We build automated storage and transport systems for warehouses, and we need an autonomous pallet truck to fit into them. It fetches a pallet from the floor, carries it to another place on the floor and sets it down, all day and among people on foot. When a route is blocked, one of the site's staff must be able to step on, drive it by hand and give it back to the system. Our own fitters look after it with ordinary tools, so wearing parts should come from catalogues and be reachable on site.

It works indoors on dry concrete at 5 to 40 °C, with short ramps. The sites have 24 V chargers. Doors and aisles limit its size, and some upper floors limit its mass.

| Need | Target or limit |
| --- | --- |
| Payload | 2,000 kg, centred 600 mm from the fork heel |
| Pallet | 1,200 x 1,000 mm; three lengthwise stringers 45 mm wide, at the middle and both edges; openings 95 mm high; open underneath |
| Carrying height | pallet at least 90 mm off the floor, raised within 6 s |
| Speed, loaded, on the level | 1.5 m/s |
| Short ramps, loaded | 3 % |
| Length, width, height | at most 2,700, 900, 2,200 mm |
| Outer turning radius | at most 2,500 mm |
| Mass without pallet | at most 850 kg |
| Running time on one charge | 6 h, 24 V |
| Safety | ISO 3691-4 for driverless trucks |
| Volume | 200 a year |
| Cost to make | at most €28,000 |

## Design

**What the load asks**

1. *Wheels under the load.* A counterbalanced truck with its front axle 150 mm behind the heel must balance 2,000 kg at 750 mm. Even with its own mass centred 1,000 mm behind that axle it would weigh 1,500 kg, and the limit is 850. Straddle legs outside a 1,000 mm pallet break the 900 mm width. The pallet is open underneath, so I put a load wheel in each fork tip and press it down to lift.

2. *Wheel loads.* Raised, the load wheels stand 997 mm ahead of the heel and the drive wheel 510 behind it. The load wheels take 2,000 × 9.81 × 1,110/1,507 = 14.5 kN of the pallet, or 7.2 kN each. With the truck's own weight and some unevenness I design for 8.4 kN, against a wheel rating of 1,000 kg. The drive wheel gets about 1,300 kg at most, even if the whole truck stands on it; it is rated at 1,400 kg.

**Getting in, and rising level**

3. *Forks.* They are 170 mm wide, 550 over both and 85 high when lowered. That leaves 10 mm under the boards and 82 mm beside the middle stringer. A 120 mm lift brings them to 205, and the pallet 110 off the floor.

4. *Two frames.* Lifting the whole truck would also lift the safety scanners' plane. Instead, a load frame with forks and battery rises on a drive frame that stays put. The price is lifting the 185 kg battery, 1.8 kN more.

5. *One cylinder, one linkage.* A crank and two upper links guide the load frame as a parallelogram. The crank's short arms push a rod in each fork, which turns the tip's rocker. Crank arms of 200 and 50 mm and rocker arms of 140 and 35 are both 4 to 1 and square, so 30 mm of rod travel gives 120 mm at heel and tip alike.

6. *Rods and pivots.* Each rod carries 8.4 × 4 = 34 kN. It is 25 mm plate, 34 deep in the middle: π² × 210,000 × 44,300/1,122² = 73 kN to buckle, a little less for its slimmer ends. The rod ends are rated at 100 kN static. Crank and rockers turn on hardened 25 mm pins in greased bushes: 35,000/(2 × 25 × 25) = 28 MPa in a rocker. The linkage's other pivots have 20 mm pins in dry bushes or rod ends. The worst is the one in the rod's eye: 16,800 × 26/785 = 556 MPa in bending; its fatigue life must be worked out before release, and the pin made thicker if it falls short.

7. *Hydraulics.* About 2,350 kg rises, so the cylinder pushes 23 kN. A 50 mm bore needs 117 bar; a 40 mm bore would need 183, above the 160 bar relief of a catalogue power pack. An electric screw would need a 23 kN nut and a holding brake of its own; the pack's check valve holds the load. At 3 l/min the lift takes 4.7 s.

**One wheel that drives and steers**

8. *Traction.* Two driven wheels could steer by their speed difference, but would double motor, gearbox and brake. One 230 mm wheel does both jobs.
   - Rolling at 2 % takes 520 N, or 60 N m. The 1.5 kW motor gives 5.2 × 22 × 0.95 = 108 N m.
   - A 3 % ramp needs 150 N m, within the 300 N m peak.
   - The brake holds 16 × 22 = 352 N m, which stops the loaded truck from 1.5 m/s in about 1 m on the level.

9. *Steering.* Turning the wheel on the spot takes about 0.7 × 12.8 kN × 19 mm = 170 N m. A 400 W servo through 50:1 and a 5:1 ring gear gives 1.27 × 250 × 0.8 = 250 N m. The unit hangs in a four-point slewing bearing. The bearing's seat and both pinions' pilots are milled in one set-up in a separate 12 mm plate, because the welded deck would not hold the gears' centre distance.

10. *No slip ring.* Steering needs only ±90°. The motor's leads cross the steering axis in a free arch 505 mm long, and a dog stops the unit at ±95° so that a runaway can't wind them up.

**Sharing the floor with people**

11. *Scanners.* Two look out through slits under the bumper's rim. They hang on arms of the frame, not on the skirt, so a knock on the skirt leaves their plane alone. They don't cover the way forks first, or steered past 45°; there the speed is held to 0.3 m/s. Even so, 2.6 t can crush someone it doesn't see, so before release safety-rated detection must be added that covers both cases and stops the truck. Where it can look past a load, and how it lets the truck run under a pallet without stopping for it, is still open.

12. *The rider.* The platform adds nearly 490 mm behind the machine room, and with it turning radius. A mat switch and a hold-to-run throttle must both be held to drive by hand. The tiller only sends a signal. A key switch gives the truck back to the system; that handover is to be tested.

13. *Looking ahead.* A portal carries the control box at a standing person's height, and lidar and cameras above it.

**What 200 a year and €28,000 decide**

14. *Battery.* Lead-acid, 230 Ah. Lithium would be lighter but costs more, and the mass limit has room.

15. *Processes.*
    - Frames: laser-cut, bent plate and sawn tube, welded. No dies. Pivot holes are reamed in line after welding.
    - Guards, lid, console and tiller shells: vacuum-formed ABS. This asks for 4° of draft, round edges and a plug for each hand.
    - Backrest: hollow and curved, so rotomoulded HDPE.
    - Pins: turned and ground 42CrMo4.
    - Bought: drive unit, wheels, castors, bearings, power pack, controllers and sensors.

**Cables and hose**

- Fork leads run in tubes under the forks' top plates, then in a rolling loop between the frames.
- Portal leads run inside the uprights.
- One hose feeds the cylinder through a burst valve.

**Order of assembly**

1. Weld and ream the drive frame; fit castors, scanners and bumper skirt.
2. Bring the drive plate in through the rear hatch, shim, pin and bolt it.
3. Pin the cylinder's foot; fit drive unit, controllers, motor, steering gear and pump.
4. Build the load frame with crank, rods, rockers and wheels.
5. Join the frames with four pins through the side plates and one through the bulkhead's window. Level the forks at the rod ends.
6. Mount the portal, lower in the battery, fit the covers.

**Service**

- The battery lifts out under a hinged lid, once its plug is pulled.
- Link pins have a puller thread; the four that join the frames at the sides are drawn through 40 mm holes in the side plates.
- Before anyone reaches under the raised load frame, both service pins go in from the sides.
- With the skirt unscrewed, the scanners come out rearward with the truck on its wheels.

**Check against the brief**

| Target | Verdict |
| --- | --- |
| 2,000 kg | to be tested: wheels, rods and bushes are worked out above, the pins' fatigue is not; forks and welded frames need an overload test |
| Pallet entry | met, 10 mm under the boards |
| 90 mm off the floor, 6 s | met: 110 mm, 4.7 s at the pack's rated flow |
| 1.5 m/s | met bumper first: 2,740 rpm/22 on a 230 mm wheel; missed forks first, where it is held to 0.3 m/s |
| 3 % ramps | torque met; motor heat to be tested |
| Size | met: 2,411 x 812 x 1,972 mm, the length at mid-lift, where the forks stand 9 mm further out |
| Turning radius | met: about 2,240 mm with the forks low, the worst case |
| 850 kg | estimated at 650, perhaps 730; to be weighed |
| 6 h | to be tested: 80 % of 230 Ah allows 31 A on average; electronics take about 6, which leaves rated driving for about a third of the time |
| ISO 3691-4 | not met yet: forks first, or steered past 45°, no safety-rated detection covers the way; the rest to be tested |
| 200 a year | suited by processes without costly dies; the hours for welding and assembly are to be worked out |
| €28,000 | not costed, which must be done before release; the battery, plate work, formed covers and catalogue drive parts serve it |
| 5 to 40 °C | to be tested: battery charge at 5 °C, heat of motor and controllers at 40 |
| 24 V chargers | a 160 A socket in the rear wall; the buyer must say whether the sites' plugs fit |
| Wearing parts | wheels, bearings, bushes and seals come from catalogues; missed by entry rollers, ring gear and pinions, which need catalogue types; changing them on site is to be tried |

Trade-offs that I accept, the first only once the safety-rated detection is added:

- Slow travel forks first; the buyer still has to agree to it.
- Only a pallet close against the battery case may be carried. The pallet sensors are set to 50 mm on a bright board, and nothing is lifted until both see it, by a rider either. A pallet 150 mm from the heel would put 8.2 kN on each load wheel instead of 7.2, and with the truck's own weight that passes the 8.4 kN I design for. At 50 mm it is 2,000 × 9.81 × 1,160/1,507/2 = 7.6 kN, which leaves 0.8 for the truck's own weight and unevenness; the overload test must cover it. Dark boards are seen only from nearer, and whether they are seen at all has to be tried; unseen, they aren't lifted. To raise empty forks, a fitter lays a piece of board across them against the case.
- Only 14 mm of floor clearance under the lowered entry rollers.
- Edge pressure in the crank's bushes, estimated at up to 65 MPa and still to be tested. This stays open; if they wear too fast, they must be longer.
- No brake on the steering.
- No mechanical lock behind the check valve in daily work. So that the load frame can't sink on a fitter's hand, the truck's kit holds two 16 mm service pins of 42CrMo4, 225 mm long under their handles. With the forks raised and empty, they go in through the upper recess of each side guard and through the link ears, under the upper links, and the load frame can sink by 6 mm at most. Its 350 kg puts 350 × 9.81 × 191/41/2 = 8 kN on each pin, or 4,000 × 13.3/402 = 132 MPa in bending. They are not for a loaded truck.

The model doesn't have the safety-rated detection yet, and of the service pins only the holes.

design.py (build123d, millimetres) builds the pieces and their assembly, and ends with product, the parts list, where each made piece names the folder of its shop programs. Its other words: bodies: what moves as one, the first standing still; joins: how the copies of a body hold; joints: a tree, each at 0 in the pose drawn; stops: copies that meet at the end of a range; loops: pins that close a linkage; couples: gears, screws, belts and cables; rolls: how it runs on the floor; cables: drawn only; order: each copy with the way it comes from, and how far; show: about six seconds of the product at work; along: threaded on before the wire is fixed; carries: the load of its use; yearly: how many are made in a year; spec: the ratings, loads, sizes and flows of such a product; drives: what moves each axis; tools: tool points with their payload; unit: two parts of one bought reducer or screw. Part 1 of 6:

FILE: design.py
"""Driverless low-lift pallet truck, 2,000 kg, 24 V, with its forks raised under a pallet."""

from functools import cache
from math import asin, atan2, cos, degrees, hypot, pi, radians, sin, sqrt, tan

from build123d import *


# x runs from the fork heel to the bumper. Heights are above the floor, with the forks raised.
SIDES = (-1, 1)
EDGE = 0.5  # lead-in on pins, bores and bushes
CLEAR = {4: 4.5, 5: 5.5, 6: 6.6, 8: 9, 10: 11, 12: 13.5, 16: 16.5, 22: 22.5, 40: 40.5}  # holes that a thread passes

# Pallet, open below (ISO 6780, 1200 x 1000)
PALLET_L, PALLET_W, PALLET_X = 1200, 1000, -615  # a tall load meets the lid's hinges before the pallet meets the case
BOARDS, BOARD_W, BOARD_T = 7, 100, 20
STRINGER_W, STRINGER_H = 45, 95

# Forks
LIFT = 120
FORK_TOP, FORK_W, FORK_H, FORK_T, FORK_R = 205, 170, 58, 6, 8
FORK_Y, FORK_TIP, FORK_HEEL, FLANGE_END = 190, -1220, 150, -860
FORK_IN = FORK_TOP - FORK_T
FORK_FREE = STRINGER_H - (FORK_TOP - LIFT)  # between the lowered forks and the boards of a pallet on the floor
WINDOW_X, WINDOW_W = (-1100, -880), 128
CHEEK_T, CHEEK_X, CHEEK_SEAM, CHEEK_RAIL = 15, (-1150, 130), -890, 26  # welded to the fork's plate from the nose to the seam's end
CHEEK_NOTCH, CHEEK_NOTCH_H = (-1138, -1104), 10  # the tip sensor's lead passes here
CHEEKS_W = FORK_W - 2 * FORK_T
CHEEK_Y = (CHEEKS_W - CHEEK_T) / 2
NOSE_T, NOSE_H, NOSE_W, NOSE_X, NOSE_LEG = 15, 25, 76, -1216, (58, 77)  # its legs end on the cheeks, so far from the fork's middle
TIP_SENSOR_Z = FORK_IN - NOSE_H / 2
CONDUIT_D, CONDUIT_WALL, CONDUIT_X = 10, 1, (-850, 135)
ROLLER_D, ROLLER_W, ROLLER_X, ROLLER_Z = 44, 126, -1125, 156  # lowered, it takes the first 8 of a 22 mm bottom board
CHEEK_BELLY, CHEEK_CHIN = 19, 16  # under the rocker's pivot and under the roller's; lowered, the cheeks clear the floor by 14
HOME_Y, HOME_Z = 60, FORK_TOP + BOARD_T / 2 + 3  # two sensors in the battery case see that the pallet is home and square
HOME_SINK = 1  # their lenses lie behind the case's face, which stops the pallet

# Pivots: ground 20 mm pins in PTFE-lined wrapped bushes (ISO 3547), which need no grease
PIN_D, PIN_PLAY, PIN_END = 20, 0.04, 6
FORK_HEAD, LINK_HEAD, ROCKER_PIN_HEAD = (25, 4), (32, 5), (30, 4)  # across, high
PIN_PRESS, PIN_SEAT = 0.04, 11.5  # a drive fit under the head keeps a fork or rocker pin from turning
KEEPER_R, KEEPER_L, NOTCH_W = 15, 16, 5.2  # a link pin slides in, and a spring pin in the notch of its head keeps it from turning
PULLER_D, PULLER_CORE, PULLER_TAP, PULLER_DRILL = 8, 6.8, 12, 15  # the thread that a link pin is drawn by
ACCESS_D = 40  # holes in the side plates for reamer and pins
BUSH_D, BUSH_PRESS, BUSH_SLACK, BUSH_LEAD = 23, 0.05, 0.06, 0.3
CLIP_GROOVE, CLIP_GROOVE_W, CLIP_T, CLIP_PLAY = {20: 19, 25: 23.9}, 1.3, 1.2, 1  # circlips DIN 471, with room for a welded clevis; shims take it up on the link pins
EAR_T, EAR_R, EYE_T, EYE_PLAY = 12, 24, 25, 1
EAR_Y = EYE_T / 2 + EYE_PLAY + EAR_T / 2
CLEVIS_W = 2 * EAR_Y + EAR_T
SPRING_PIN_D, LOCK_D, LOCK_L, LOCK_TIP, LOCK_SEAT = 5, 6, 12, 1.5, 3  # where a spring pin can't pass through, a cone-point screw seats in the cross hole

# The pivots of crank and rockers bear 35 kN each: hardened 25 mm pins, held on both sides of their greased, acetal-lined bushes (ISO 3547)
SHAFT_D, SHAFT_BUSH_D, SHAFT_BUSH_L = 25, 28, 30
NIPPLE_D, NIPPLE_L, NIPPLE_TAP = 6, 5, 8  # grease nipple DIN 3405 M6
ROCKER_RECESS, SHAFT_RECESS = (14, 4), (14, 6)  # across, deep: the nipples are sunk in the pins' ends
GREASE_WAY, GREASE_HOLE, GREASE_OVERRUN = 5, 3, 2  # along the pin, and upright across it, in the neutral plane of its bending

# Lift linkage: both levers are square and 4 to 1, so that heel and tip rise alike
CRANK_X, CRANK_Z, CRANK_LONG, CRANK_SHORT = 200, 225, 200, 50
CRANK_ANGLE = asin(LIFT / 2 / CRANK_LONG)
SWING = (CRANK_LONG * cos(CRANK_ANGLE), -LIFT / 2)  # from a pivot on the load frame to its mate on the drive frame
CRANK_TOE = (-CRANK_SHORT * sin(CRANK_ANGLE), -CRANK_SHORT * cos(CRANK_ANGLE))
ANCHOR_X, ANCHOR_Z = CRANK_X + SWING[0], CRANK_Z + SWING[1]
TUBE_D, TUBE_BORE, TUBE_L, TUBE_X = 48, 26, 440, 60  # the torque tube lies behind the pivots, clear of the inner heel plates
CRANK_BOSS, CRANK_HUB_D, CRANK_HUB_L = 35, 40, 2 * SHAFT_BUSH_L + 2  # the grease enters between a hub's two bushes
HEEL_T, HEEL_R, HEEL_RIB, INNER_HEEL_FOOT, INNER_HEEL_HEAD = 20, 30, 60, -150, (-60, 16)
HEEL_Y = CRANK_HUB_L / 2 + EYE_PLAY + HEEL_T / 2  # from the fork's middle
SHAFT_L = 2 * HEEL_Y + HEEL_T
ROCKER_X, ROCKER_Z, ROCKER_LONG, ROCKER_SHORT = -910, 152, 140, 35
ROCKER_T, ROCKER_ARM_T, ROCKER_STEP, ROCKER_GAP, ROCKER_R, ROCKER_BAR_D = 25, 15, -90, 96, 20, 25  # ahead of the step the plates are thinner, beside the wheel
ROCKER_BOSSES, ROCKER_BACK = (18, 17), 22  # the bosses at pivot and rod are low for the floor's sake, and set back for their load
ROCKER_Y, ROCKER_W = (ROCKER_GAP + ROCKER_ARM_T) / 2, ROCKER_GAP + 2 * ROCKER_ARM_T
ROCKER_BUSH_Y, ROCKER_BAR_L = (ROCKER_W - ROCKER_T) / 2, ROCKER_W - 2 * ROCKER_T
ROCKER_WAY = CHEEKS_W / 2 + PIN_END - ROCKER_BUSH_Y + GREASE_OVERRUN  # the depth of a grease way from the pin's end
LOAD_WHEEL_D, LOAD_WHEEL_W, LOAD_HUB_D = 84, 93, 62
BEARING_D, BEARING_W, BEARING_RING_D = 47, 14, 28.6  # 6204
SPACER_D, LOOSE_BORE, AXLE_D = 25, 20.25, 19.99
ROCKER_ANGLE = asin((ROCKER_Z - LOAD_WHEEL_D / 2) / ROCKER_LONG)
ROCKER_FOOT = (-ROCKER_LONG * cos(ROCKER_ANGLE), -ROCKER_LONG * sin(ROCKER_ANGLE))
ROCKER_HEAD = (-ROCKER_SHORT * sin(ROCKER_ANGLE), ROCKER_SHORT * cos(ROCKER_ANGLE))
AXLE_X, AXLE_Z = ROCKER_X + ROCKER_FOOT[0], LOAD_WHEEL_D / 2
ROD_FRONT = (ROCKER_X + ROCKER_HEAD[0], ROCKER_Z + ROCKER_HEAD[1])
ROD_REAR = (CRANK_X + CRANK_TOE[0], CRANK_Z + CRANK_TOE[1])
ROD_L = hypot(ROD_REAR[0] - ROD_FRONT[0], ROD_REAR[1] - ROD_FRONT[1])
ROD_ANGLE = degrees(atan2(ROD_REAR[1] - ROD_FRONT[1], ROD_REAR[0] - ROD_FRONT[0]))
ROD_NECK, ROD_BELLY, ROD_EYE_D, ROD_EYE_L = 20, 34, 33, ROCKER_BAR_L - 2 * EYE_PLAY
SLEEVE_D, SLEEVE_L, ROD_END_REACH, ROD_END_L, ROD_THREAD = 36, 70, 48, 78, 20  # rod end ISO 12240-4 K 20
SLEEVE_TAP, SLEEVE_DRILL = 36, 42
ROD_BAR_L = ROD_L - ROD_END_REACH - SLEEVE_L

# Battery compartment
CASE_T, CASE_R, CASE_L, CASE_W, CASE_Z = 4, 8, 306, 792, (175, 940)
CASE_WINDOW_X, CASE_WINDOW_Z = (30, 222), (332, 920)
TRAY_T, TRAY_Z, BACK_X, BACK_TOP = 6, 310, 236, 925
BATTERY_X, BATTERY_L, BATTERY_W, BATTERY_H = 117, 218, 776, 610  # 4 of play on each side
GUSSET_T = 6
BOX_TUBE = (70, 40, 3)  # the section of uprights and top beam
CROSS_TUBE = (*BOX_TUBE[:2], 5)
CROSS_Z, CROSS_L, LUG_H, RAM_LUG_H = 810, 2 * FORK_Y + SHAFT_L, 40, 26  # it ends on the heel plates, out of a finger's reach
CROSS_X, CROSS_FOOT = BACK_X + CROSS_TUBE[0] / 2, CROSS_Z - CROSS_TUBE[1] / 2
LINK_Z = CROSS_Z + CROSS_TUBE[1] / 2 + LUG_H
LINK_ANCHOR = (CROSS_X + SWING[0], LINK_Z + SWING[1])
PLUG_Y, PLUG_Z, PLUG_L, PLUG_W, PLUG_T, PLUG_NOSE = -90, 955, 56, 52, 24, 22  # where plug and socket meet, behind the back wall
PLUG_SCREWS = [(PLUG_Y + 40, PLUG_Z + s * 14) for s in SIDES]
LEAD_WINDOW, LEAD_R = (75, 800, 110, 160), 20  # y, z, wide, high: the battery leads' way through the bulkhead
PIN_WINDOW = (-60, 800, 80, 120)  # likewise, for the cylinder's upper pin; the cross member stays 30 under its top

# Lift cylinder, 50 bore, from its lower pin
RAM_Z = (345, CROSS_FOOT - RAM_LUG_H)
BORE_D, BARREL_D, RAM_D, RAM_PLAY, PISTON_D, SPIGOT_D = 50, 63, 30, 0.06, 49.5, 49.9
FINE, RELIEF_W, RELIEF_DEPTH = 1.5, 3, 1.1  # the pitch of the fine threads from M14 up, and their run-out grooves
EYE_R, EYE_H = 22, 26
BASE_H, SPIGOT_H = 36, 8
WELD_LAND, WELD_ROOT, WELD_ANGLE = 1, 2, 60  # barrel and base meet in a V, which is welded through the whole wall with the spigot as backing
WELD_ROOT_D = BORE_D + 2 * WELD_LAND
WELD_BEVEL = (BARREL_D - WELD_ROOT_D) / 2 * tan(radians(WELD_ANGLE / 2))
RUN_OUT_D, RUN_OUT_W = 51, 8  # for the hone, which sizes the bore after welding
PISTON_NOSE_D, PISTON_NOSE = 30, 8  # the lower stop; it keeps the seal off the run-out, and 20 from the weld
OIL_SLOT_W, OIL_SLOT_DEPTH = 10, 3  # across the nose, so that the oil gets under the whole piston while it stands on the base
PORT_D, PORT_Z, PORT_TAP, PORT_DRILL, PORT_WAY, PORT_SHAFT = 14, 17, 14, 20, 7, 34  # port ISO 9974 M14 x 1.5
PORT_FACE, PORT_FACE_D = 29, 22  # the spot face that the fitting's seal bears on
PISTON_H, PISTON_THREAD, STUD_L, PISTON_TAP, PISTON_DRILL = 28, 20, 16, 18, 21
GLAND_H, GLAND_HEAD, GLAND_THREAD, GLAND_THREAD_L, GLAND_CORE, SPANNER_D, SPANNER_PCD = 38, 6, 54, 16, 52.4, 5, 50
GLAND_BORE, GLAND_PILOT, GLAND_NOSE_D, GLAND_NOSE = 30.4, 52.3, 48, 11
GLAND_STEP, MOUTH_L, MOUTH_LEAD = GLAND_H - GLAND_THREAD_L + 1, GLAND_H - 3, 3
BARREL_L = SPIGOT_H + PISTON_NOSE + LIFT + PISTON_H + GLAND_H
BARREL_Z, FITTING_Z = RAM_Z[0] + EYE_H + BASE_H, RAM_Z[0] + EYE_H + PORT_Z
BREATHER_D, BREATHER_Z = 5, BARREL_L - GLAND_H + 7  # the rod side's filter, in the wide mouth where no seal touches
FITTING_L, ELBOW_NUT, ELBOW_R = 85, 16, 12  # they bring the hose's nut out from under the controllers
PISTON_Z = BARREL_Z + SPIGOT_H + PISTON_NOSE + LIFT
RAM_L = RAM_Z[1] - EYE_H - PISTON_Z - PISTON_H
SEAL_D, SEAL_W, SEAL_Z = 40, 8, 8  # groove of the piston's U-cup, ISO 5597 50 x 40
GUIDE_T, GUIDE_W, PISTON_GUIDE_Z, GLAND_GUIDE_Z = 1.5, 10, 20, 17  # piston and rod run on guide tape, clear of the metal
PISTON_GUIDE_D, GLAND_GUIDE_D = BORE_D - RAM_PLAY - 2 * GUIDE_T, RAM_D + 2 * GUIDE_T
WIPER_D, WIPER_MOUTH, WIPER_W, WIPER_Z = 38, 36, 4, 40

# Drive frame
FRAME_Y, FRAME_Z, SIDE_T = 356, (62, 915), 6
BULK_X, BULK_T, BULK_FOOT, BULK_LIP, FRAME_LIP = 311, 6, 50, 62, 48
REAR_X, REAR_T = 690, 6
DRIVE_Z, DRIVE_T, DRIVE_SIZE = 361, 12, (330, 480)  # the machined plate that carries drive and steering; it passes the rear hatch
DRIVE_HOLE, DRIVE_SEAT, DRIVE_SEAT_D = 240, 2, 300.1
DRIVE_BOLTS, DRIVE_PINS, DRIVE_PIN_D = (230, 280), [(115, s * 200) for s in SIDES], 10
DECK_T, DECK_PLAY, DECK_SHIM = 12, 3, 2  # the welded deck only clears the units; a shim at each bolt is chosen so that the plate lies true
DRIVE_TOP, DECK_TOP = DRIVE_Z + DRIVE_T, DRIVE_Z - DECK_SHIM
DECK_Z, BULK_BACK = DECK_TOP - DECK_T, BULK_X + BULK_T
TOP_T = 6
TOP_Z = FRAME_Z[1] + TOP_T
TOP_SCREWS = [(x, s * 150) for x in (BULK_X + 38, REAR_X - 30) for s in SIDES]
HATCH_W, HATCH_Z, PANEL_T, PANEL_LAP = 500, (410, 865), 1.5, 28
HATCH_SCREWS = [(s * (HATCH_W + PANEL_LAP) / 2, z) for s in SIDES for z in (430, 640, 845)]
CRANK_WINDOW = (100, 245)
TIP_ROOM = 10  # deck and bulkhead's lip are cut away so far round the screws of guards and tiller
LINK_SLOT = (710, BULK_BACK + CASE_R + 2)  # its foot, and its end in the lip: it runs through the bend, and leaves a finger 30 above and below the link
HOSE_Z, FITTING_HOLE = 565, 26
TIP_LEAD_Y, TIP_LEAD_Z, TIP_CLIP_Z = 120, 392, (350, 450)
LOOM_Y, LOOM_Z = (-30, 140), 697  # the clips of the leads to key switch and charge socket
TILLER_CLIP = (-90, 885)  # it keeps the tiller's leads clear of the steering loop
KEY_SWITCH, CHARGE_SOCKET, CHARGE_D = (-317, 800), (-317, 700), 40  # in the rear wall
SWITCH_Y, SWITCH_D, SWITCH_GAP = -120, 18, 4  # the two lift switches, which sense the cross member from 4 away
SWITCH_OFFSET = 12  # each stands so far beyond its end of the stroke, where the cross member's edge just covers it
SWITCH_Z = (CROSS_Z + SWITCH_OFFSET, CROSS_Z - LIFT - SWITCH_OFFSET)
DECK_WAY, SCAN_WAY, SCAN_CLIP = (665, 275), (180, 130), (800, 200)  # the scanner leads' holes in deck and rear wall, and their clips
WAY_D, CLIP_FOOT = 20, 3  # the holes for round grommets, and a cable clip's foot

# Platform and bumper
FLOOR_Z, FLOOR_T = 180, 5
BUMPER_X, BUMPER_START, BUMPER_Y, BUMPER_R = 920, 795, 140, 250  # the corners' centres, and the skirt's radius
SKIRT_T, SKIRT_Z = 5, 52
SLIT_Z, SLIT_Y, SLIT_X = (122, 158), 30, 820  # each scanner's slit runs from beside the middle, round the corner and along the side
RIM_T, RIM_OUT, RIM_W, MAT_T = 20, 12, 90, 6
MAT_SWITCH_T, MAT_OUTLET, MAT_OUTLET_D = 4, (760, -160), 14  # the switch under the mat senses a rider
RIB_W, STAY_T = 40, 6  # a rib stiffens the skirt's foot, and a stay under the floor backs its middle
BUMPER_LUG_L, BUMPER_LUG_T, BUMPER_SCREWS, BUMPER_TAP, BUMPER_CORE = 35, 20, (80, 150), 18, 6.8  # the skirt is screwed to three lugs, and comes off rearward
SHELF_Z, SHELF_T = 76, 4
SCAN_ARM_Z, SCAN_ARM_T, SCAN_ARM_ROOT = 100, 12, 240  # each scanner hangs on an arm of the frame, 20 clear of the skirt
LEVEL_BOLTS, LEVEL_EDGE = [(-140, 0), (-80, -25), (-80, 25)], 12  # from the scanner's axis: its shelf is levelled between two nuts on each
SCANNER_ANGLE, SCANNER_REACH, SCANNER_SCREWS, SCANNER_TURN = 75, 175, 30, 60  # the socket and the blind sector are turned inboard
SCANNER_X = BUMPER_X + SCANNER_REACH * cos(radians(SCANNER_ANGLE))
SCANNER_Y = BUMPER_Y + SCANNER_REACH * sin(radians(SCANNER_ANGLE))
LEVELLERS, LEVEL_ACCESS = [(SCANNER_X + x, s * (SCANNER_Y + y)) for s in SIDES for x, y in LEVEL_BOLTS], 20  # a socket reaches each bolt through the floor
CASTOR_X, CASTOR_Y, CASTOR_H, CASTOR_D, CASTOR_W, CASTOR_TRAIL, CASTOR_SCREWS = 580, 265, 160, 100, 40, 35, 90

# Drive and steering unit
STEER_X, WHEEL_D, WHEEL_W, WHEEL_PCD, WHEEL_SPIGOT, WHEEL_FACE = 510, 230, 75, 80, 45, -6
WHEEL_Z = WHEEL_D / 2
GEAR_Z, GEAR_BOSS_H, LAY_Y, HELICAL, BEVEL = 300, 30, 85, 68 / 17, 33 / 6
MODULE, RING_TEETH, PINION_TEETH, BACKLASH, RING_H = 3, 105, 21, 0.2, 25
PINION_REACH = MODULE * (RING_TEETH + PINION_TEETH) / 2
PINION_Z, PINION_H, SENSE_Z = 298.5, 28, 305
SLEW_BORE, SLEW_RACE, SLEW_D, SLEW_H, SLEW_STEP, SLEW_PCD = 180, 237, 300, 34, 4, (208, 272)
SLEW_SCREWS, SLEW_START = 8, 22.5
MOTOR_Z, MOTOR_D, MOTOR_H, MOTOR_FLANGE, MOTOR_PCD = GEAR_Z + GEAR_BOSS_H, 140, 200, 12, 158
BRAKE_H, BRAKE_PCD, ENCODER_H, ENCODER_PCD = 48, 112, 30, 68
NECK_D, UNIT_SCREWS, UNIT_FLANGE = 70, 76, 10  # pilot and flange of steering reducer and angle encoder
REDUCER_H, REDUCER_RATIO, SERVO_H, SERVO_SCREWS = 105, 50, 150, 50
STEER_SHAFT_D, KEY_W, KEY_L, KEY_DEPTH = 20, 6, 22, 2.8  # key DIN 6885 6 x 6
SENSE_SHAFT_D, SENSE_H, HUB_D, HUB_H = 10, 14, 26, 10
SENSE_KEY_W, SENSE_KEY_L, SENSE_KEY_SEAT, SENSE_KEY_DEPTH = 3, 16, 1.8, 1.4  # key DIN 6885 3 x 3
SENSE_SHOULDER_D, SENSE_END, SENSE_MID = 15, SENSE_Z - 0.1, SENSE_Z + (SENSE_H + HUB_H) / 2  # the end screw pulls its washer on to the shaft, not on to the acetal
STEER_STOP, DOG_R, DOG_HALF, DOG_T = 95, (90, 118), 31, 20  # a dog on the slewing ring meets a block on the drive plate at this angle
STOP_R, STOP_W, STOP_T = (92, 150), 30, 12
MAST_T, MAST_R, MAST_X, MAST_NECK, MAST_Z = 5, (41, 66), 100, 36, 70  # the bracket on the brake that holds the unit's leads
CLAMP_L, CLAMP_W, CLAMP_H, CLAMP_SCREWS = 24, 110, 24, (-47, 47)  # one clamp on the mast, one on a bracket of the bulkhead; both point up
CLAMP_X, CLAMP_Z, BRACKET_T, BRACKET_NECK = 362, 728, 15, 24
LOOP_L = 505  # each lead's free length between the clamps
CLAMP_WAYS = {"feedback": (-36, 6), "winding": (-26, 4), "U": (-14, 9.5), "V": (0, 9.5), "W": (14, 9.5), "brake": (26, 5), "encoder": (36, 6)}  # y, d

# Hydraulic unit and power electrics
PUMP_X, PUMP_Y, PUMP_SCREWS = 500, -296, 82
PLATE_T, PLATE_Y, PLATE_Z = 6, (-245, 305), (410, 672)
PLATE_NOTCH = (60, 36, 6)  # wide, high, radius: room for the lower lift switch's nut and its spanner
PLATE_SCREWS = [(y, z) for y in (PLATE_Y[0] + 13, PLATE_Y[1] - 13) for z in (PLATE_Z[0] + 13, PLATE_Z[1] - 13)]
FOOT_T, SOCKET_H = 3, 8  # flange and sockets of each bought device
POWER = {  # y, z, wide, high, deep, sockets
    "Traction controller": (-95, 590, 180, 155, 56, 6),
    "Steering drive": (70, 590, 120, 140, 45, 4),
    "Main contactor": (168, 632, 70, 76, 56, 3),
    "Safety contactor": (240, 632, 70, 76, 56, 3),
    "Precharge resistor": (262, 552, 44, 70, 36, 2),
    "Main fuse": (188, 552, 96, 70, 36, 3),
    "Pump fuse": (-208, 552, 40, 70, 36, 2),
    "Steering fuse": (112, 478, 40, 70, 36, 2),
    "Converter": (208, 465, 140, 90, 42, 3),
    "Safety controller": (-45, 466, 260, 76, 50, 12),
}

# Portal
POST_X, POST_Z, UPRIGHT_Z = 365, 1910, (600, 1680)
UPRIGHT_X, UPRIGHT_Y = BULK_BACK + BOX_TUBE[0] / 2, FRAME_Y - BOX_TUBE[1] / 2
UPRIGHT_BOLTS, BOLT_SLEEVE_D, BOLT_SLEEVE_HOLE = [(UPRIGHT_X + 13, z) for z in (640, 870)], 20, 20.25
WING_T, WING_X, WING_Z = 5, 470, (1190, 1365)
BOX_X, BOX_Z, BOX_T, BOX_R, BOX_LIP = (392, 638), (1390, 1675), 2, 4, 32
BOX_SCREWS = [(450, z) for z in (1425, 1620)]
DOOR_SCREWS = [(s * (FRAME_Y - 20), z) for s in SIDES for z in (BOX_Z[0] + 30, BOX_Z[1] - 30)]
BUTTON_X, LAMP_Z, BUTTON_Z, STOP_Z = 575, 1622, 1520, 1442
SCREEN_W, SCREEN_H, SCREEN_SCREWS = 270, 190, (220, 140)
BOX_MID = sum(BOX_Z) / 2
TRUNK_Z, HEAD_WAY = 1500, 22  # cable ways into the box
BEAM_Z, BEAM_L = UPRIGHT_Z[1] - BOX_TUBE[1] / 2, 2 * (FRAME_Y - BOX_TUBE[1])
BOX_STUD, HORN_SIZE = (570, -284), (132, 136, 90)  # antenna above, horn below
POST_W, POST_WALL, ARM_W, ARM_WALL, ARM_Z, ARM_END, ARM_TILT, BEACON_X = 60, 3, 40, 4, 1855, 572, 25, 482
PAD_W, PAD_T, PAD_SCREWS, CAMERA_Z = 90, 5, 74, 1858
CHASSIS_T, CHASSIS_GAP, CHASSIS_W, CHASSIS_H, STANDOFF_D = 6, 12, 560, 220, 7.1
CHASSIS_X = BOX_X[0] + BOX_T + CHASSIS_GAP
CHASSIS_SCREWS = [(s * (CHASSIS_W / 2 - 12), BOX_MID + t * (CHASSIS_H / 2 - 12)) for s in SIDES for t in SIDES]
BRAIN = {"Computer": (150, BOX_MID, 200, 140, 62, 6), "Network switch": (-15, BOX_MID, 96, 120, 40, 4), "Terminal block": (-243, BOX_MID, 52, 120, 36, 3)}
PCB_Y, PCB_W, PCB_H, PCB_T, PCB_SCREWS, PCB_HOLE, PCB_GAP = -150, 120, 80, 1.6, (110, 70), 3.2, 10
TERMINALS = [(u, v) for v in (32, -32) for u in (-30, 0, 30)]  # on the board

# Covers
WALL, DRAFT, RIM_GAP = 3.5, 4, 0.5  # each cover stands on its posts, with a gap under its rim
GUARD = [(338, 135, 32), (338, 938, 32), (540, 952, 70), (700, 1098, 120), (902, 1098, 45), (902, 203, 32), (788, 203, 14), (775, 66, 36), (415, 66, 60)]
GUARD_DEPTH, GUARD_R, RECESS_DEPTH = 33, 22, 10
GRIP_RECESS, ROUND_RECESS = (414, 765, 52, 175), (426, 346, 72)  # x, z, wide, high
PROP_D, PROP_GAP, PROP_WAY = 16, 1, 20  # for service, a loose pin under each raised upper link keeps the load frame up; it goes in through the guard's recess
PROP = (GRIP_RECESS[0], LINK_ANCHOR[1] - (ROCKER_R + PROP_D / 2 + PROP_GAP - (LINK_ANCHOR[0] - GRIP_RECESS[0]) * sin(CRANK_ANGLE)) / cos(CRANK_ANGLE))
CREASE = [(448, 897, 0), (520, 902, 8), (600, 892, 11), (690, 874, 9), (770, 856, 5), (840, 841, 0)]  # x, z, how far the flank stands out
CREASE_W, SWELL = 13, 420  # how far the flank falls away above and below it
GUARD_SCREWS = [(850, 265), (850, 1030)]
RECESS_SCREWS = [GRIP_RECESS[:2], ROUND_RECESS[:2]]
COVER_POST_D, COVER_SLEEVE_D, COVER_HOLE = 18, 9, 9.4  # metal takes the screws' pull through each cover
LID_X, LID_W, LID_Z, LID_CROWN = (-8, BULK_X - 25), 808, (925, 1025), 1055  # 25 for a finger between lid and drive frame
HINGE_X, HINGE_Y, HINGE_Z, HINGE_W, HINGE_R, HINGE_T, LID_OPEN = -7, 250, 916, 56, 6, 4, 110  # the lid opens toward the forks
HINGE_HOLES, LEAF_DROP, FLAP_RISE, FLAP_T = (-15, 15), 30, 37, 7  # its screws, below the axis and above the lid's rim
HINGE_SCREWS = [(s * HINGE_Y + y, HINGE_Z - LEAF_DROP) for s in SIDES for y in HINGE_HOLES]
LID_SCREWS = [(y, FLAP_RISE) for y, _ in HINGE_SCREWS]
LID_REST_X, LID_REST_T = BACK_X - 20, 10
GAS_HOLES, GAS_HOLE_D = [(x, y) for x in (92, 132, 172) for y in range(-315, 316, 45)], 10  # 35 cm2 for the battery's gas at the lid's crown
CONSOLE_X, CONSOLE_W, HUMP_X, HUMP_W, CONSOLE_Z = (315, 692), 624, (336, 468), 380, 1066
CONSOLE_WALL, SPIGOT_L = 4, 4
POST_L, RECESS_POST_L = (RIM_GAP + GUARD_DEPTH - WALL - sunk for sunk in (0, RECESS_DEPTH))
CONSOLE_FOOT, TRAY_H = TOP_Z + RIM_GAP, POST_L - RIM_GAP + CONSOLE_WALL
CONSOLE_SCREWS = [(x, s * 262) for x in (545, 630) for s in SIDES]
TILLER_X, TILLER_HOLE, TILLER_SCREWS, TILLER_SHAFT_D, TILLER_FLAT, TILLER_SEAT, TILLER_HUB_D = 392, 30, (56, 70), 25, 11, 40, 42
TILLER_BODY = [(0, -12, 0, 55, 58), (6, 45, 12, 54, 48), (34, 86, 38, 50, 48), (80, 110, 72, 46, 56), (126, 114, 100, 38, 52), (158, 104, 112, 26, 40)]  # x, z, lean, half depth, half width
TILLER_WALL, SHELL_GAP, SPINE_T, PEG_D, PEG_L, KEY_HOLE, TILLER_FLANGE = 2.8, 0.2, 12, 22, 160, 10, 6
GRIP_D, GRIP_WALL, GRIP_HOLE, GRIP_R, GRIP_LEG, GRIP_LEAN = 26.9, 2.3, 27.25, 46, 98, 19  # pipe DN20
GRIP_ROOTS = [(30 + k * GRIP_R * cos(radians(GRIP_LEAN)), 84 + k * GRIP_R * sin(radians(GRIP_LEAN))) for k in (0, 2)]
THROTTLE = tuple(sum(pair) / 2 for pair in zip(*GRIP_ROOTS))  # a butterfly inside each grip, under the thumb
THROTTLE_D, THROTTLE_FLAT, THROTTLE_HOLE, THROTTLE_Y, THROTTLE_W, THROTTLE_TURN = 8, 3, 12, 59, 24, 35
HEAD_BUTTONS, HEAD_BUTTON_Y, HEAD_BUTTON_Z, HEAD_BUTTON_D = [(82, -7), (110, 5)], 17, 155.2, 12  # x, lean: raise and lower on one shell, horn and brake on the other
TILLER_WAY = 12  # the head's lead runs down through the shaft
NECK_POST, HEAD_POST = (5, 72, 41), (90, 124, 50)  # x, z, half length: each shell is screwed to both, in a recess
SHELL_POST_D, SHELL_RECESS_D, SHELL_TAP, SHELL_DRILL = 14, 17, 12, 14
GRIP_START, GRIP_SCREW_Y = SPINE_T / 2 + 6, 68  # each leg of a grip is screwed to its peg from below
DOME_D, DOME_H, STUD_D = 120, 84, 16
RIVET_NUT_D, RIVET_NUT_HEAD = 20, 1.5  # under the beacon and the backrest's lamp
CONSOLE_DOME, DOME_STALK = (530, 60), 56
DOME_WAY = (CONSOLE_DOME[0], 228)  # the lamp's lead passes the top plate beside the steering loop
REST_T, REST_WALL, REST_R, REST_LEAN = 64, 5, 20, 2.7
REST_BEND_X, REST_BEND_R, REST_BEND = 865, 205, 56
REST_Z, REST_DOME_X, REST_WAY_X, REST_WAY_D = (201, 1208), 836, 630, 12
REST_SIDE = [(700, REST_Z[0], 36), (1200, REST_Z[0]), (1200, REST_Z[1]), (800, REST_Z[1], 70), (560, 1045, 32), (560, 966, 32), (700, 966, 20)]
REST_Y = FRAME_Y - REST_T / 2
REST_SEAM, REST_SEAM_W, REST_SEAM_DEPTH = 380, 12, 2.5  # a moulded groove at knee height
REST_SCREWS = [(x, z) for x in (740, 805) for z in (330, 630, 930)]


def outline(*corners):
    """A polygon on Plane.XY; a corner (u, v, r) is rounded."""
    if sum(a[0] * b[1] - a[1] * b[0] for a, b in zip(corners, corners[1:] + corners[:1])) < 0:
        corners = corners[::-1]
    with BuildSketch() as sketch:
        Polygon(*[c[:2] for c in corners], align=None)
        for u, v, r in (c for c in corners if len(c) == 3):
            fillet(sketch.vertices().sort_by_distance((u, v, 0))[0], r)
    return sketch.face()


def lever(*bosses):
    """The outline that wraps circles (u, v, r), given anticlockwise."""
    def touch(a, b):
        turn = atan2(b[1] - a[1], b[0] - a[0]) - pi / 2 + asin((a[2] - b[2]) / hypot(b[0] - a[0], b[1] - a[1]))
        return [(c[0] + c[2] * cos(turn), c[1] + c[2] * sin(turn)) for c in (a, b)]

    with BuildSketch() as sketch:
        Polygon(*[p for a, b in zip(bosses, bosses[1:] + bosses[:1]) for p in touch(a, b)], align=None)
        for u, v, r in bosses:
            with Locations((u, v)):
                Circle(r)
    return sketch.face()


def folded(thickness, radius, *corners):
    """The section of a bent sheet, from the corners of its middle line and the inside radius."""
    with BuildSketch() as sketch:
        with BuildLine():
            FilletPolyline(*corners, radius=radius + thickness / 2)
        trace(line_width=thickness)
    return sketch.face()


def window(u0, u1, v0, v1, r=0):
    """Cuts a rectangle from the open sketch."""
    with Locations(((u0 + u1) / 2, (v0 + v1) / 2)):
        RectangleRounded(u1 - u0, v1 - v0, r, mode=Mode.SUBTRACT) if r else Rectangle(u1 - u0, v1 - v0, mode=Mode.SUBTRACT)


def holes(d, *places):
    """Cuts round holes from the open sketch."""
    with Locations(*places):
        Circle(d / 2, mode=Mode.SUBTRACT)


def block(xs, ys, zs, mode=Mode.ADD):
    """Adds a box between the limits to the open part."""
    with Locations((sum(xs) / 2, sum(ys) / 2, sum(zs) / 2)):
        Box(abs(xs[1] - xs[0]), abs(ys[1] - ys[0]), abs(zs[1] - zs[0]), mode=mode)


def drum(d, axis, start, end, *places, mode=Mode.ADD):
    """Adds cylinders along an axis to the open part; a place gives the two other coordinates."""
    k = "xyz".index(axis)
    with Locations(*[(*p[:k], (start + end) / 2, *p[k:]) for p in places or [(0, 0)]]):
        Cylinder(d / 2, abs(end - start), rotation=[(0, 90, 0), (90, 0, 0), (0, 0, 0)][k], mode=mode)


def bore(d, axis, start, end, *places):
    drum(d, axis, start, end, *places, mode=Mode.SUBTRACT)


def turned(*corners, axis="z", mode=Mode.ADD):
    """Revolves a section, given as (radius, place along the axis), in the open part."""
    revolve((Plane.XZ if axis == "z" else Plane.XY) * outline(*corners), Axis.Z if axis == "z" else Axis.Y, mode=mode)


def square(pitch, u=0, v=0):
    """Four places about (u, v)."""
    du, dv = pitch if isinstance(pitch, tuple) else (pitch, pitch)
    return [(u + s * du / 2, v + t * dv / 2) for s in SIDES for t in SIDES]


def circle(pcd, count, start=0):
    """Places on a pitch circle."""
    return [(pcd / 2 * cos(a), pcd / 2 * sin(a)) for a in (radians(start) + 2 * pi * k / count for k in range(count))]


# ---------------------------------------------------------------- load frame


def tube(section, start, end, plane):
    """Adds a length of rectangular tube (wide, high, wall) along the plane's normal to the open part."""
    wide, high, wall = section
    with BuildSketch(plane.offset(start)) as sketch:
        RectangleRounded(wide, high, 2 * wall)
        RectangleRounded(wide - 2 * wall, high - 2 * wall, wall, mode=Mode.SUBTRACT)
    extrude(sketch.sketch, end - start, dir=plane.z_dir)


def make_fork():  # a pressed channel, its top face on z = 0
    half, flat = FORK_W / 2, FORK_W / 2 - FORK_T - FORK_R
    mid, relief = half - FORK_T / 2, FLANGE_END - 8
    with BuildPart() as fork:
        with BuildSketch(Plane.YZ.offset(FLANGE_END)):
            add(folded(FORK_T, FORK_R, (-mid, -FORK_H), (-mid, -FORK_T / 2), (mid, -FORK_T / 2), (mid, -FORK_H)))
        extrude(amount=FORK_HEEL - FLANGE_END)
        with BuildSketch():
            edge = [(FLANGE_END, flat - 4), (relief, flat - 4), (relief, half), (FORK_TIP + 75, half, 60), (FORK_TIP, NOSE_W / 2 + 4, 20)]
            add(outline(*edge, *[(c[0], -c[1], *c[2:]) for c in edge[::-1]]))
            window(*WINDOW_X, -WINDOW_W / 2, WINDOW_W / 2, 8)
        extrude(amount=-FORK_T)
    return fork.part


def make_fork_cheek():  # about the rocker's pivot; it carries the nose, and its tail stiffens the fork's flange up to the heel
    x0, x1, n0, n1, seam = (x - ROCKER_X for x in (*CHEEK_X, *CHEEK_NOTCH, CHEEK_SEAM))
    top, foot = FORK_IN - ROCKER_Z, FORK_TOP - FORK_H - ROCKER_Z
    rail, (roller_x, roller_z) = foot + 4 + CHEEK_RAIL, (ROLLER_X - ROCKER_X, ROLLER_Z - ROCKER_Z)
    chin = [(x0, roller_z - CHEEK_CHIN, 20), (roller_x + 20, roller_z - CHEEK_CHIN, 40), (roller_x + 70, foot, 40)]
    with BuildPart() as cheek:
        with BuildSketch(Plane.XZ):
            add(outline(*chin, (-85, foot, 40), (0, -CHEEK_BELLY, 70), (110, foot + 4, 40), (x1, foot + 4), (x1, rail), (300, rail, 100), (200, top - 12, 100),
                        (seam, top - 12, 4), (seam, top), (x0, top)))
            window(n0, n1, top - CHEEK_NOTCH_H, top + CHEEK_NOTCH_H, 5)
            holes(SHAFT_D, (0, 0))
            holes(PIN_D, (roller_x, roller_z))
        extrude(amount=CHEEK_T / 2, both=True)
    return cheek.part


def make_fork_conduit():  # keeps the tip sensor's lead off the push rod
    with BuildPart() as conduit:
        drum(CONDUIT_D, "x", *CONDUIT_X)
        bore(CONDUIT_D - 2 * CONDUIT_WALL, "x", *CONDUIT_X)
    return conduit.part


def make_fork_nose():  # a horseshoe under the fork's tip, which leads a load there into both cheeks; its face on x = 0
    reach, (inner, outer), half = CHEEK_X[0] - NOSE_X, NOSE_LEG, NOSE_W / 2
    leg = [(0, half, 16), (reach, outer), (reach, inner), (NOSE_T, half - 10, 12)]
    with BuildPart() as nose:
        with BuildSketch():
            add(outline(*leg, *[(c[0], -c[1], *c[2:]) for c in leg[::-1]]))
        extrude(amount=NOSE_H / 2, both=True)
        bore(12, "x", 0, NOSE_T)
    return nose.part


def make_battery_case():
    side, front = CASE_W / 2 - CASE_T / 2, CASE_T / 2
    with BuildPart() as case:
        with BuildSketch(Plane.XY.offset(CASE_Z[0])):
            add(folded(CASE_T, CASE_R, (CASE_L, -side), (front, -side), (front, side), (CASE_L, side)))
        extrude(amount=CASE_Z[1] - CASE_Z[0])
        with BuildSketch(Plane.XZ):
            with Locations((sum(CASE_WINDOW_X) / 2, sum(CASE_WINDOW_Z) / 2)):
                RectangleRounded(CASE_WINDOW_X[1] - CASE_WINDOW_X[0], CASE_WINDOW_Z[1] - CASE_WINDOW_Z[0], 14)
            with Locations((CRANK_X, CRANK_Z)):  # the crank shafts and the grease gun go in here
                Circle(SHAFT_D / 2 + 3)
            with Locations((CASE_L, CASE_Z[1])):  # room for the lid's skirt and the battery plug
                Rectangle(2 * (CASE_L - BACK_X + TRAY_T), 2 * (CASE_Z[1] - LID_Z[0] + 4))
        extrude(amount=CASE_W, both=True, mode=Mode.SUBTRACT)
        for s in SIDES:
            block((-1, CASE_T + 1), (s * FORK_Y - FORK_W / 2, s * FORK_Y + FORK_W / 2), (0, FORK_TOP), Mode.SUBTRACT)
        bore(6, "x", 0, CASE_T, *HINGE_SCREWS)
        bore(12, "x", 0, CASE_T, *[(s * HOME_Y, HOME_Z) for s in SIDES])
    return case.part


def make_battery_tray():  # floor and back wall, with a tab for the battery's socket
    half, back, floor, top = CASE_W / 2 - CASE_T, BACK_X - TRAY_T / 2, TRAY_Z + TRAY_T / 2, PLUG_Z + PLUG_W / 2
    with BuildPart() as tray:
        with BuildSketch(Plane.XZ):
            add(folded(TRAY_T, CASE_R, (CASE_T, floor), (back, floor), (back, top)))
        extrude(amount=half, both=True)
        for s in SIDES:
            block((0, CASE_T + 10), (s * (half - 10), s * CASE_W), (TRAY_Z - 1, TRAY_Z + 10), Mode.SUBTRACT)
        for ys in ((-half, PLUG_Y), (PLUG_Y + PLUG_L, half)):
            block((0, CASE_L), ys, (BACK_TOP, top), Mode.SUBTRACT)
        bore(6, "x", BACK_X - TRAY_T, BACK_X, *PLUG_SCREWS)
    return tray.part


def make_heel_plate():  # about the crank shaft; its rib takes the fork's moment up to the cross member
    front, wall = CASE_T - CRANK_X, BACK_X - CRANK_X
    foot, floor, head = (z - CRANK_Z for z in (FORK_TOP, TRAY_Z, CROSS_FOOT))
    with BuildPart() as plate:
        with BuildSketch(Plane.XZ):
            add(outline((front, foot), (-42, foot), (-30, -HEEL_R), (HEEL_R, -HEEL_R, 20), (wall + HEEL_RIB, 70, 60), (wall + HEEL_RIB, head), (wall, head),
                        (wall, floor, 12), (front, floor)))
            holes(SHAFT_D, (0, 0))
        extrude(amount=HEEL_T / 2, both=True)
        bore(LOCK_D, "z", -HEEL_R, 0)
    return plate.part


def make_inner_heel_plate():  # about the crank shaft, whose inner end it holds; it stands between fork and battery tray
    foot, floor = FORK_TOP - CRANK_Z, TRAY_Z - CRANK_Z
    with BuildPart() as plate:
        with BuildSketch(Plane.XZ):
            add(outline((INNER_HEEL_FOOT, 0), (INNER_HEEL_FOOT, foot), (-42, foot), (-30, -HEEL_R), (HEEL_R, -HEEL_R, 20), *[(x, floor) for x in INNER_HEEL_HEAD[::-1]]))
            holes(SHAFT_D, (0, 0))
        extrude(amount=HEEL_T / 2, both=True)
    return plate.part


def make_heel_gusset():
    with BuildPart() as gusset:
        with BuildSketch(Plane.XZ):
            add(outline((CASE_T, CASE_Z[0]), (FORK_HEEL - 8, CASE_Z[0]), (FORK_HEEL - 8, FORK_TOP), (CRANK_X - 8, TRAY_Z), (CASE_T, TRAY_Z)))
        extrude(amount=GUSSET_T / 2, both=True)
    return gusset.part


def make_cross_member():
    with BuildPart() as member:
        tube(CROSS_TUBE, -CROSS_L / 2, CROSS_L / 2, Plane.XZ)
    return member.part


def pin_holes(*places):
    """Cuts the holes for link pins and their keepers from the open sketch."""
    holes(PIN_D, *places)
    holes(SPRING_PIN_D, *[(u - KEEPER_R, v) for u, v in places])


def cross_lug(high):
    """A lug of the cross member, about its pin."""
    with BuildPart() as lug:
        with BuildSketch(Plane.XZ):
            add(outline((-28, -high), (28, -high), (EAR_R, 0), (-EAR_R, 0)))
            Circle(EAR_R)
            pin_holes((0, 0))
        extrude(amount=EAR_T / 2, both=True)
    return lug.part


def make_lug():
    return cross_lug(LUG_H)


def make_cylinder_lug():
    return cross_lug(RAM_LUG_H)


# ---------------------------------------------------------------- lift linkage


def make_crank_plate():  # the long arm along x, the short one down
    with BuildPart() as plate:
        with BuildSketch(Plane.XZ) as sketch:
            add(lever((0, 0, CRANK_BOSS), (TUBE_X, 0, CRANK_BOSS)))
            add(lever((TUBE_X, 0, CRANK_BOSS), (CRANK_LONG, 0, EAR_R)))
            add(lever((0, 0, CRANK_BOSS), (0, -CRANK_SHORT, EAR_R)))
            fillet(sketch.vertices().sort_by_distance((EAR_R, -CRANK_BOSS, 0))[0], 16)
            holes(CRANK_HUB_D + 0.3, (0, 0))
            holes(TUBE_D + 0.3, (TUBE_X, 0))
            pin_holes((CRANK_LONG, 0), (0, -CRANK_SHORT))
        extrude(amount=EAR_T / 2, both=True)
    return plate.part


def make_torque_tube():
    return sleeve(TUBE_D, TUBE_BORE, TUBE_L, 0)


def make_crank_hub():
    return sleeve(CRANK_HUB_D, SHAFT_BUSH_D, CRANK_HUB_L)


def grease_way(end, way, depth, recess=None):
    """Drills the open part along z from its end face, up (1) or down (-1), with a nipple's thread; recess is (across, deep)."""
    r, (across, sunk) = GREASE_WAY / 2, recess or (NIPPLE_D, 0)
    mouth = [(across / 2, 0), (across / 2, sunk)] if recess else []
    corners = [(0, 0), *mouth, (NIPPLE_D / 2, sunk), (NIPPLE_D / 2, sunk + NIPPLE_TAP), (r, sunk + NIPPLE_TAP), (r, depth), (0, depth + r * tan(radians(20)))]
    turned(*[(u, end + way * v) for u, v in corners], mode=Mode.SUBTRACT)


def make_crank_shaft():  # its outer end toward +z; the lock screw's seat, toward +x, keeps the grease hole upright
    r, floor = SPRING_PIN_D / 2, SHAFT_D / 2 - LOCK_SEAT
    with BuildPart() as shaft:
        drum(SHAFT_D - PIN_PLAY, "z", -SHAFT_L / 2, SHAFT_L / 2)
        chamfer(shaft.edges().filter_by(GeomType.CIRCLE), EDGE)
        grease_way(SHAFT_L / 2, -1, SHAFT_L / 2 + GREASE_OVERRUN, SHAFT_RECESS)
        bore(GREASE_HOLE, "x", -SHAFT_D, SHAFT_D)
        revolve(Pos(0, 0, HEEL_Y) * outline((floor - r * tan(radians(31)), 0), (floor, r), (SHAFT_D, r), (SHAFT_D, 0)), Axis((0, 0, HEEL_Y), (1, 0, 0)), mode=Mode.SUBTRACT)
    return shaft.part


def make_upper_link():
    with BuildPart() as link:
        with BuildSketch(Plane.XZ):
            with Locations((CRANK_LONG / 2, 0)):
                SlotCenterToCenter(CRANK_LONG, 2 * ROCKER_R)
            holes(BUSH_D, (0, 0), (CRANK_LONG, 0))
        extrude(amount=EYE_T / 2, both=True)
    return link.part


def make_rocker_plate():  # about the middle of its bush; the wheel's arm along -x, the rod's arm up, the wheel toward +y
    face, arm = -ROCKER_T / 2, ROCKER_BUSH_Y - ROCKER_Y
    with BuildPart() as plate:
        with BuildSketch(Plane.XZ):
            add(lever(*[(ROCKER_BACK - r, z, r) for r, z in zip(ROCKER_BOSSES, (0, ROCKER_SHORT))], (-ROCKER_LONG, 0, ROCKER_R)))
            holes(SHAFT_BUSH_D, (0, 0))
            holes(PIN_D, (0, ROCKER_SHORT), (-ROCKER_LONG, 0))
        extrude(amount=ROCKER_T / 2, both=True)
        block((-2 * ROCKER_LONG, ROCKER_STEP), (face + ROCKER_ARM_T, ROCKER_T), (-ROCKER_LONG, ROCKER_LONG), Mode.SUBTRACT)
        bore(LOCK_D, "x", 0, ROCKER_BACK, (arm, ROCKER_SHORT))
        bore(SPRING_PIN_D, "z", -2 * ROCKER_R, 2 * ROCKER_R, (-ROCKER_LONG, arm))  # right through, so that the pin can be punched out
    return plate.part


def make_far_rocker_plate():
    with BuildPart() as plate:
        add(mirror(make_rocker_plate(), Plane.XZ, mode=Mode.PRIVATE))
    return plate.part


def make_rocker_bar():
    with BuildPart() as bar:
        drum(ROCKER_BAR_D, "z", -ROCKER_BAR_L / 2, ROCKER_BAR_L / 2)
    return bar.part


def make_push_rod():  # from the centre of its eye; deep in the middle against buckling
    top, belly = ROD_NECK / 2, ROD_NECK / 2 - ROD_BELLY
    with BuildPart() as rod:
        with BuildSketch(Plane.XZ):
            add(outline((15, -top), (90, -top), (220, belly), (ROD_BAR_L - 170, belly), (ROD_BAR_L - 40, -top), (ROD_BAR_L, -top), (ROD_BAR_L, top), (15, top)))
            holes(ROD_EYE_D, (0, 0))
            holes(SHAFT_D + 3, (-ROCKER_HEAD[0], -ROCKER_HEAD[1]))  # raised, it clears the rocker's pin
        extrude(amount=EYE_T / 2, both=True)
    return rod.part


def sleeve(outer, inner, length, lead=EDGE):
    """A ring about z with its middle at the origin, and a lead-in on each edge."""
    r0, r1, z = inner / 2, outer / 2, length / 2
    with BuildPart() as ring:
        turned((r0, -z), (r1, -z), (r1, z), (r0, z))
        if lead:
            chamfer(ring.edges().filter_by(GeomType.CIRCLE), lead)
    return ring.part


def make_rod_eye():
    return sleeve(ROD_EYE_D, BUSH_D, ROD_EYE_L)


def make_rod_sleeve():  # tapped M20 x 1.5 for the rod end, by which the forks are levelled
    drill = (ROD_THREAD - FINE) / 2
    with BuildPart() as part:
        turned((0, 0), (SLEEVE_D / 2, 0), (SLEEVE_D / 2, SLEEVE_L - 1), (SLEEVE_D / 2 - 1, SLEEVE_L), (ROD_THREAD / 2, SLEEVE_L), (ROD_THREAD / 2, SLEEVE_L - SLEEVE_TAP),
               (drill, SLEEVE_L - SLEEVE_TAP), (drill, SLEEVE_L - SLEEVE_DRILL), (0, SLEEVE_L - SLEEVE_DRILL - drill * tan(radians(20))))
    return part.part


def make_bush():
    return sleeve(BUSH_D + BUSH_PRESS, PIN_D + BUSH_SLACK, EYE_T, BUSH_LEAD)


def make_rocker_bush():
    return sleeve(SHAFT_BUSH_D + BUSH_PRESS, SHAFT_D + BUSH_SLACK, ROCKER_T, BUSH_LEAD)


def make_crank_bush():
    return sleeve(SHAFT_BUSH_D + BUSH_PRESS, SHAFT_D + BUSH_SLACK, SHAFT_BUSH_L, BUSH_LEAD)


def headed_pin(d, grip, head, driven=False):
    """A pin along -z from under its head, grooved for a circlip beyond the grip; a driven one is tight under its head."""
    r, tight, root = (d - PIN_PLAY) / 2, (d + PIN_PRESS) / 2, CLIP_GROOVE[d] / 2
    groove, end, (across, high) = -grip - CLIP_PLAY, -grip - PIN_END, head
    seat = [(tight, 0), (tight, -PIN_SEAT), (r, -PIN_SEAT - 0.2)] if driven else [(r, 0)]
    with BuildPart() as pin:
        turned((0, high), (across / 2 - EDGE, high), (across / 2, high - EDGE), (across / 2, 0), *seat, (r, groove), (root, groove),
               (root, groove - CLIP_GROOVE_W), (r, groove - CLIP_GROOVE_W), (r, end + 1), (r - 1, end), (0, end))
    return pin.part

def make_link_pin():
    (across, high), core = LINK_HEAD, PULLER_CORE / 2
    with BuildPart() as pin:
        add(headed_pin(PIN_D, CLEVIS_W, LINK_HEAD))
        with BuildSketch():
            with Locations((-KEEPER_R - across / 2, 0)):
                SlotCenterToCenter(across, NOTCH_W)
        extrude(amount=high, mode=Mode.SUBTRACT)
        turned((0, high), (PULLER_D / 2, high), (PULLER_D / 2, high - PULLER_TAP), (core, high - PULLER_TAP), (core, high - PULLER_DRILL),
               (0, high - PULLER_DRILL - core * tan(radians(20))), mode=Mode.SUBTRACT)
    return pin.part


def make_fork_pin():  # for the entry roller
    return headed_pin(PIN_D, CHEEKS_W, FORK_HEAD, driven=True)


def make_rocker_pin():  # each bush is greased from its own end
    with BuildPart() as pin:
        add(headed_pin(SHAFT_D, CHEEKS_W, ROCKER_PIN_HEAD, driven=True))
        grease_way(ROCKER_PIN_HEAD[1], -1, ROCKER_WAY, ROCKER_RECESS)
        grease_way(-CHEEKS_W - PIN_END, 1, ROCKER_WAY, ROCKER_RECESS)
        bore(GREASE_HOLE, "y", -SHAFT_D, SHAFT_D, *[(0, s * ROCKER_BUSH_Y - CHEEKS_W / 2) for s in SIDES])
    return pin.part


def make_axle():  # for the load wheel, and for the push rod's eye
    with BuildPart() as axle:
        drum(AXLE_D, "z", -ROCKER_W / 2, ROCKER_W / 2)
        chamfer(axle.edges().filter_by(GeomType.CIRCLE), 1)
        bore(SPRING_PIN_D, "x", -PIN_D, PIN_D, (0, -ROCKER_Y), (0, ROCKER_Y))
    return axle.part


def make_bearing_spacer():
    return sleeve(SPACER_D, LOOSE_BORE, LOAD_WHEEL_W - 2 * BEARING_W)


def make_entry_roller():
    return sleeve(ROLLER_D, LOOSE_BORE, ROLLER_W, 1)


# ---------------------------------------------------------------- lift cylinder


def make_cylinder_eye():  # about its pin, with the welded foot up
    with BuildPart() as eye:
        with BuildSketch(Plane.XZ):
            add(outline((-EYE_R, 0), (EYE_R, 0), (8, EYE_H), (-8, EYE_H)))
            Circle(EYE_R)
            holes(BUSH_D, (0, 0))
        extrude(amount=EYE_T / 2, both=True)
    return eye.part


def make_cylinder_base():
    spigot, top, root = SPIGOT_D / 2, BASE_H + SPIGOT_H, BASE_H - WELD_ROOT
    with BuildPart() as base:
        turned((0, 0), (BARREL_D / 2 - 1, 0), (BARREL_D / 2, 1), (BARREL_D / 2, root - WELD_BEVEL), (WELD_ROOT_D / 2, root), (WELD_ROOT_D / 2, BASE_H),
               (spigot, BASE_H), (spigot, top - 1), (spigot - 1, top), (0, top))
        bore(PORT_WAY, "z", top - PORT_SHAFT, top)
        bore(PORT_WAY, "y", -BARREL_D, 0, (0, PORT_Z))
        for d, depth in ((PORT_D - FINE, PORT_DRILL), (PORT_D, PORT_TAP), (PORT_FACE_D, 0)):
            bore(d, "y", -BARREL_D, depth - PORT_FACE, (0, PORT_Z))
    return base.part


def make_barrel():  # honed; the gland screws into its mouth
    mouth, core = BARREL_L - GLAND_THREAD_L, GLAND_CORE / 2
    with BuildPart() as barrel:
        turned((BORE_D / 2, 0), (WELD_ROOT_D / 2, 0), (BARREL_D / 2, WELD_BEVEL), (BARREL_D / 2, BARREL_L), (GLAND_THREAD / 2, BARREL_L), (GLAND_THREAD / 2, mouth),
               (core, mouth), (core, BARREL_L - MOUTH_L), (BORE_D / 2, BARREL_L - MOUTH_L - MOUTH_LEAD))
        bore(RUN_OUT_D, "z", SPIGOT_H, SPIGOT_H + RUN_OUT_W)
        bore(BREATHER_D, "x", 0, BARREL_D, (0, BREATHER_Z))
    return barrel.part


def groove(r, root, z, width):
    """The corners of a groove from radius r to the diameter root, rising along z."""
    return [(r, z - width / 2), (root / 2, z - width / 2), (root / 2, z + width / 2), (r, z + width / 2)]


def make_piston():
    r, drill, floor = PISTON_D / 2, (PISTON_THREAD - FINE) / 2, PISTON_H - PISTON_DRILL
    with BuildPart() as piston:
        turned((0, 0), (r - 1, 0), (r, 1), *groove(r, SEAL_D, SEAL_Z, SEAL_W), *groove(r, PISTON_GUIDE_D, PISTON_GUIDE_Z, GUIDE_W), (r, PISTON_H - 1),
               (r - 1, PISTON_H), (PISTON_THREAD / 2, PISTON_H), (PISTON_THREAD / 2, PISTON_H - PISTON_TAP), (drill, PISTON_H - PISTON_TAP), (drill, floor),
               (0, floor - drill * tan(radians(20))))
        drum(PISTON_NOSE_D, "z", -PISTON_NOSE, 0)
        block((-r, r), (-OIL_SLOT_W / 2, OIL_SLOT_W / 2), (-PISTON_NOSE, OIL_SLOT_DEPTH - PISTON_NOSE), Mode.SUBTRACT)
    return piston.part


def make_piston_rod():  # its shoulder on z = 0
    r, stud, neck = (RAM_D - RAM_PLAY) / 2, PISTON_THREAD / 2, PISTON_THREAD / 2 - RELIEF_DEPTH
    with BuildPart() as rod:
        turned((0, -STUD_L), (stud - 1.2, -STUD_L), (stud, 1.2 - STUD_L), (stud, -RELIEF_W), (neck, -RELIEF_W), (neck, 0), (r - 1, 0), (r, 2), (r, RAM_L), (0, RAM_L))
    return rod.part


def make_gland():  # air passes round its nose to the breather
    nose, pilot, bore_r, thread, top = GLAND_NOSE_D / 2, GLAND_PILOT / 2, GLAND_BORE / 2, GLAND_THREAD / 2, GLAND_H + GLAND_HEAD
    neck, mouth = thread - RELIEF_DEPTH, WIPER_MOUTH / 2
    wiper = [(mouth, top), (mouth, WIPER_Z + WIPER_W / 2), *groove(bore_r, WIPER_D, WIPER_Z, WIPER_W)[2::-1]]
    with BuildPart() as gland:
        turned((bore_r + EDGE, 0), (nose - 1, 0), (nose, 1), (nose, GLAND_NOSE), (pilot - 1, GLAND_NOSE), (pilot, GLAND_NOSE + 1), (pilot, GLAND_STEP),
               (thread, GLAND_STEP + 1), (thread, GLAND_H - RELIEF_W), (neck, GLAND_H - RELIEF_W), (neck, GLAND_H), (BARREL_D / 2, GLAND_H),
               (BARREL_D / 2, top - 1), (BARREL_D / 2 - 1, top), *wiper, *groove(bore_r, GLAND_GUIDE_D, GLAND_GUIDE_Z, GUIDE_W)[::-1], (bore_r, EDGE))
        bore(SPANNER_D, "z", top - SPANNER_D, top, *circle(SPANNER_PCD, 2))
    return gland.part
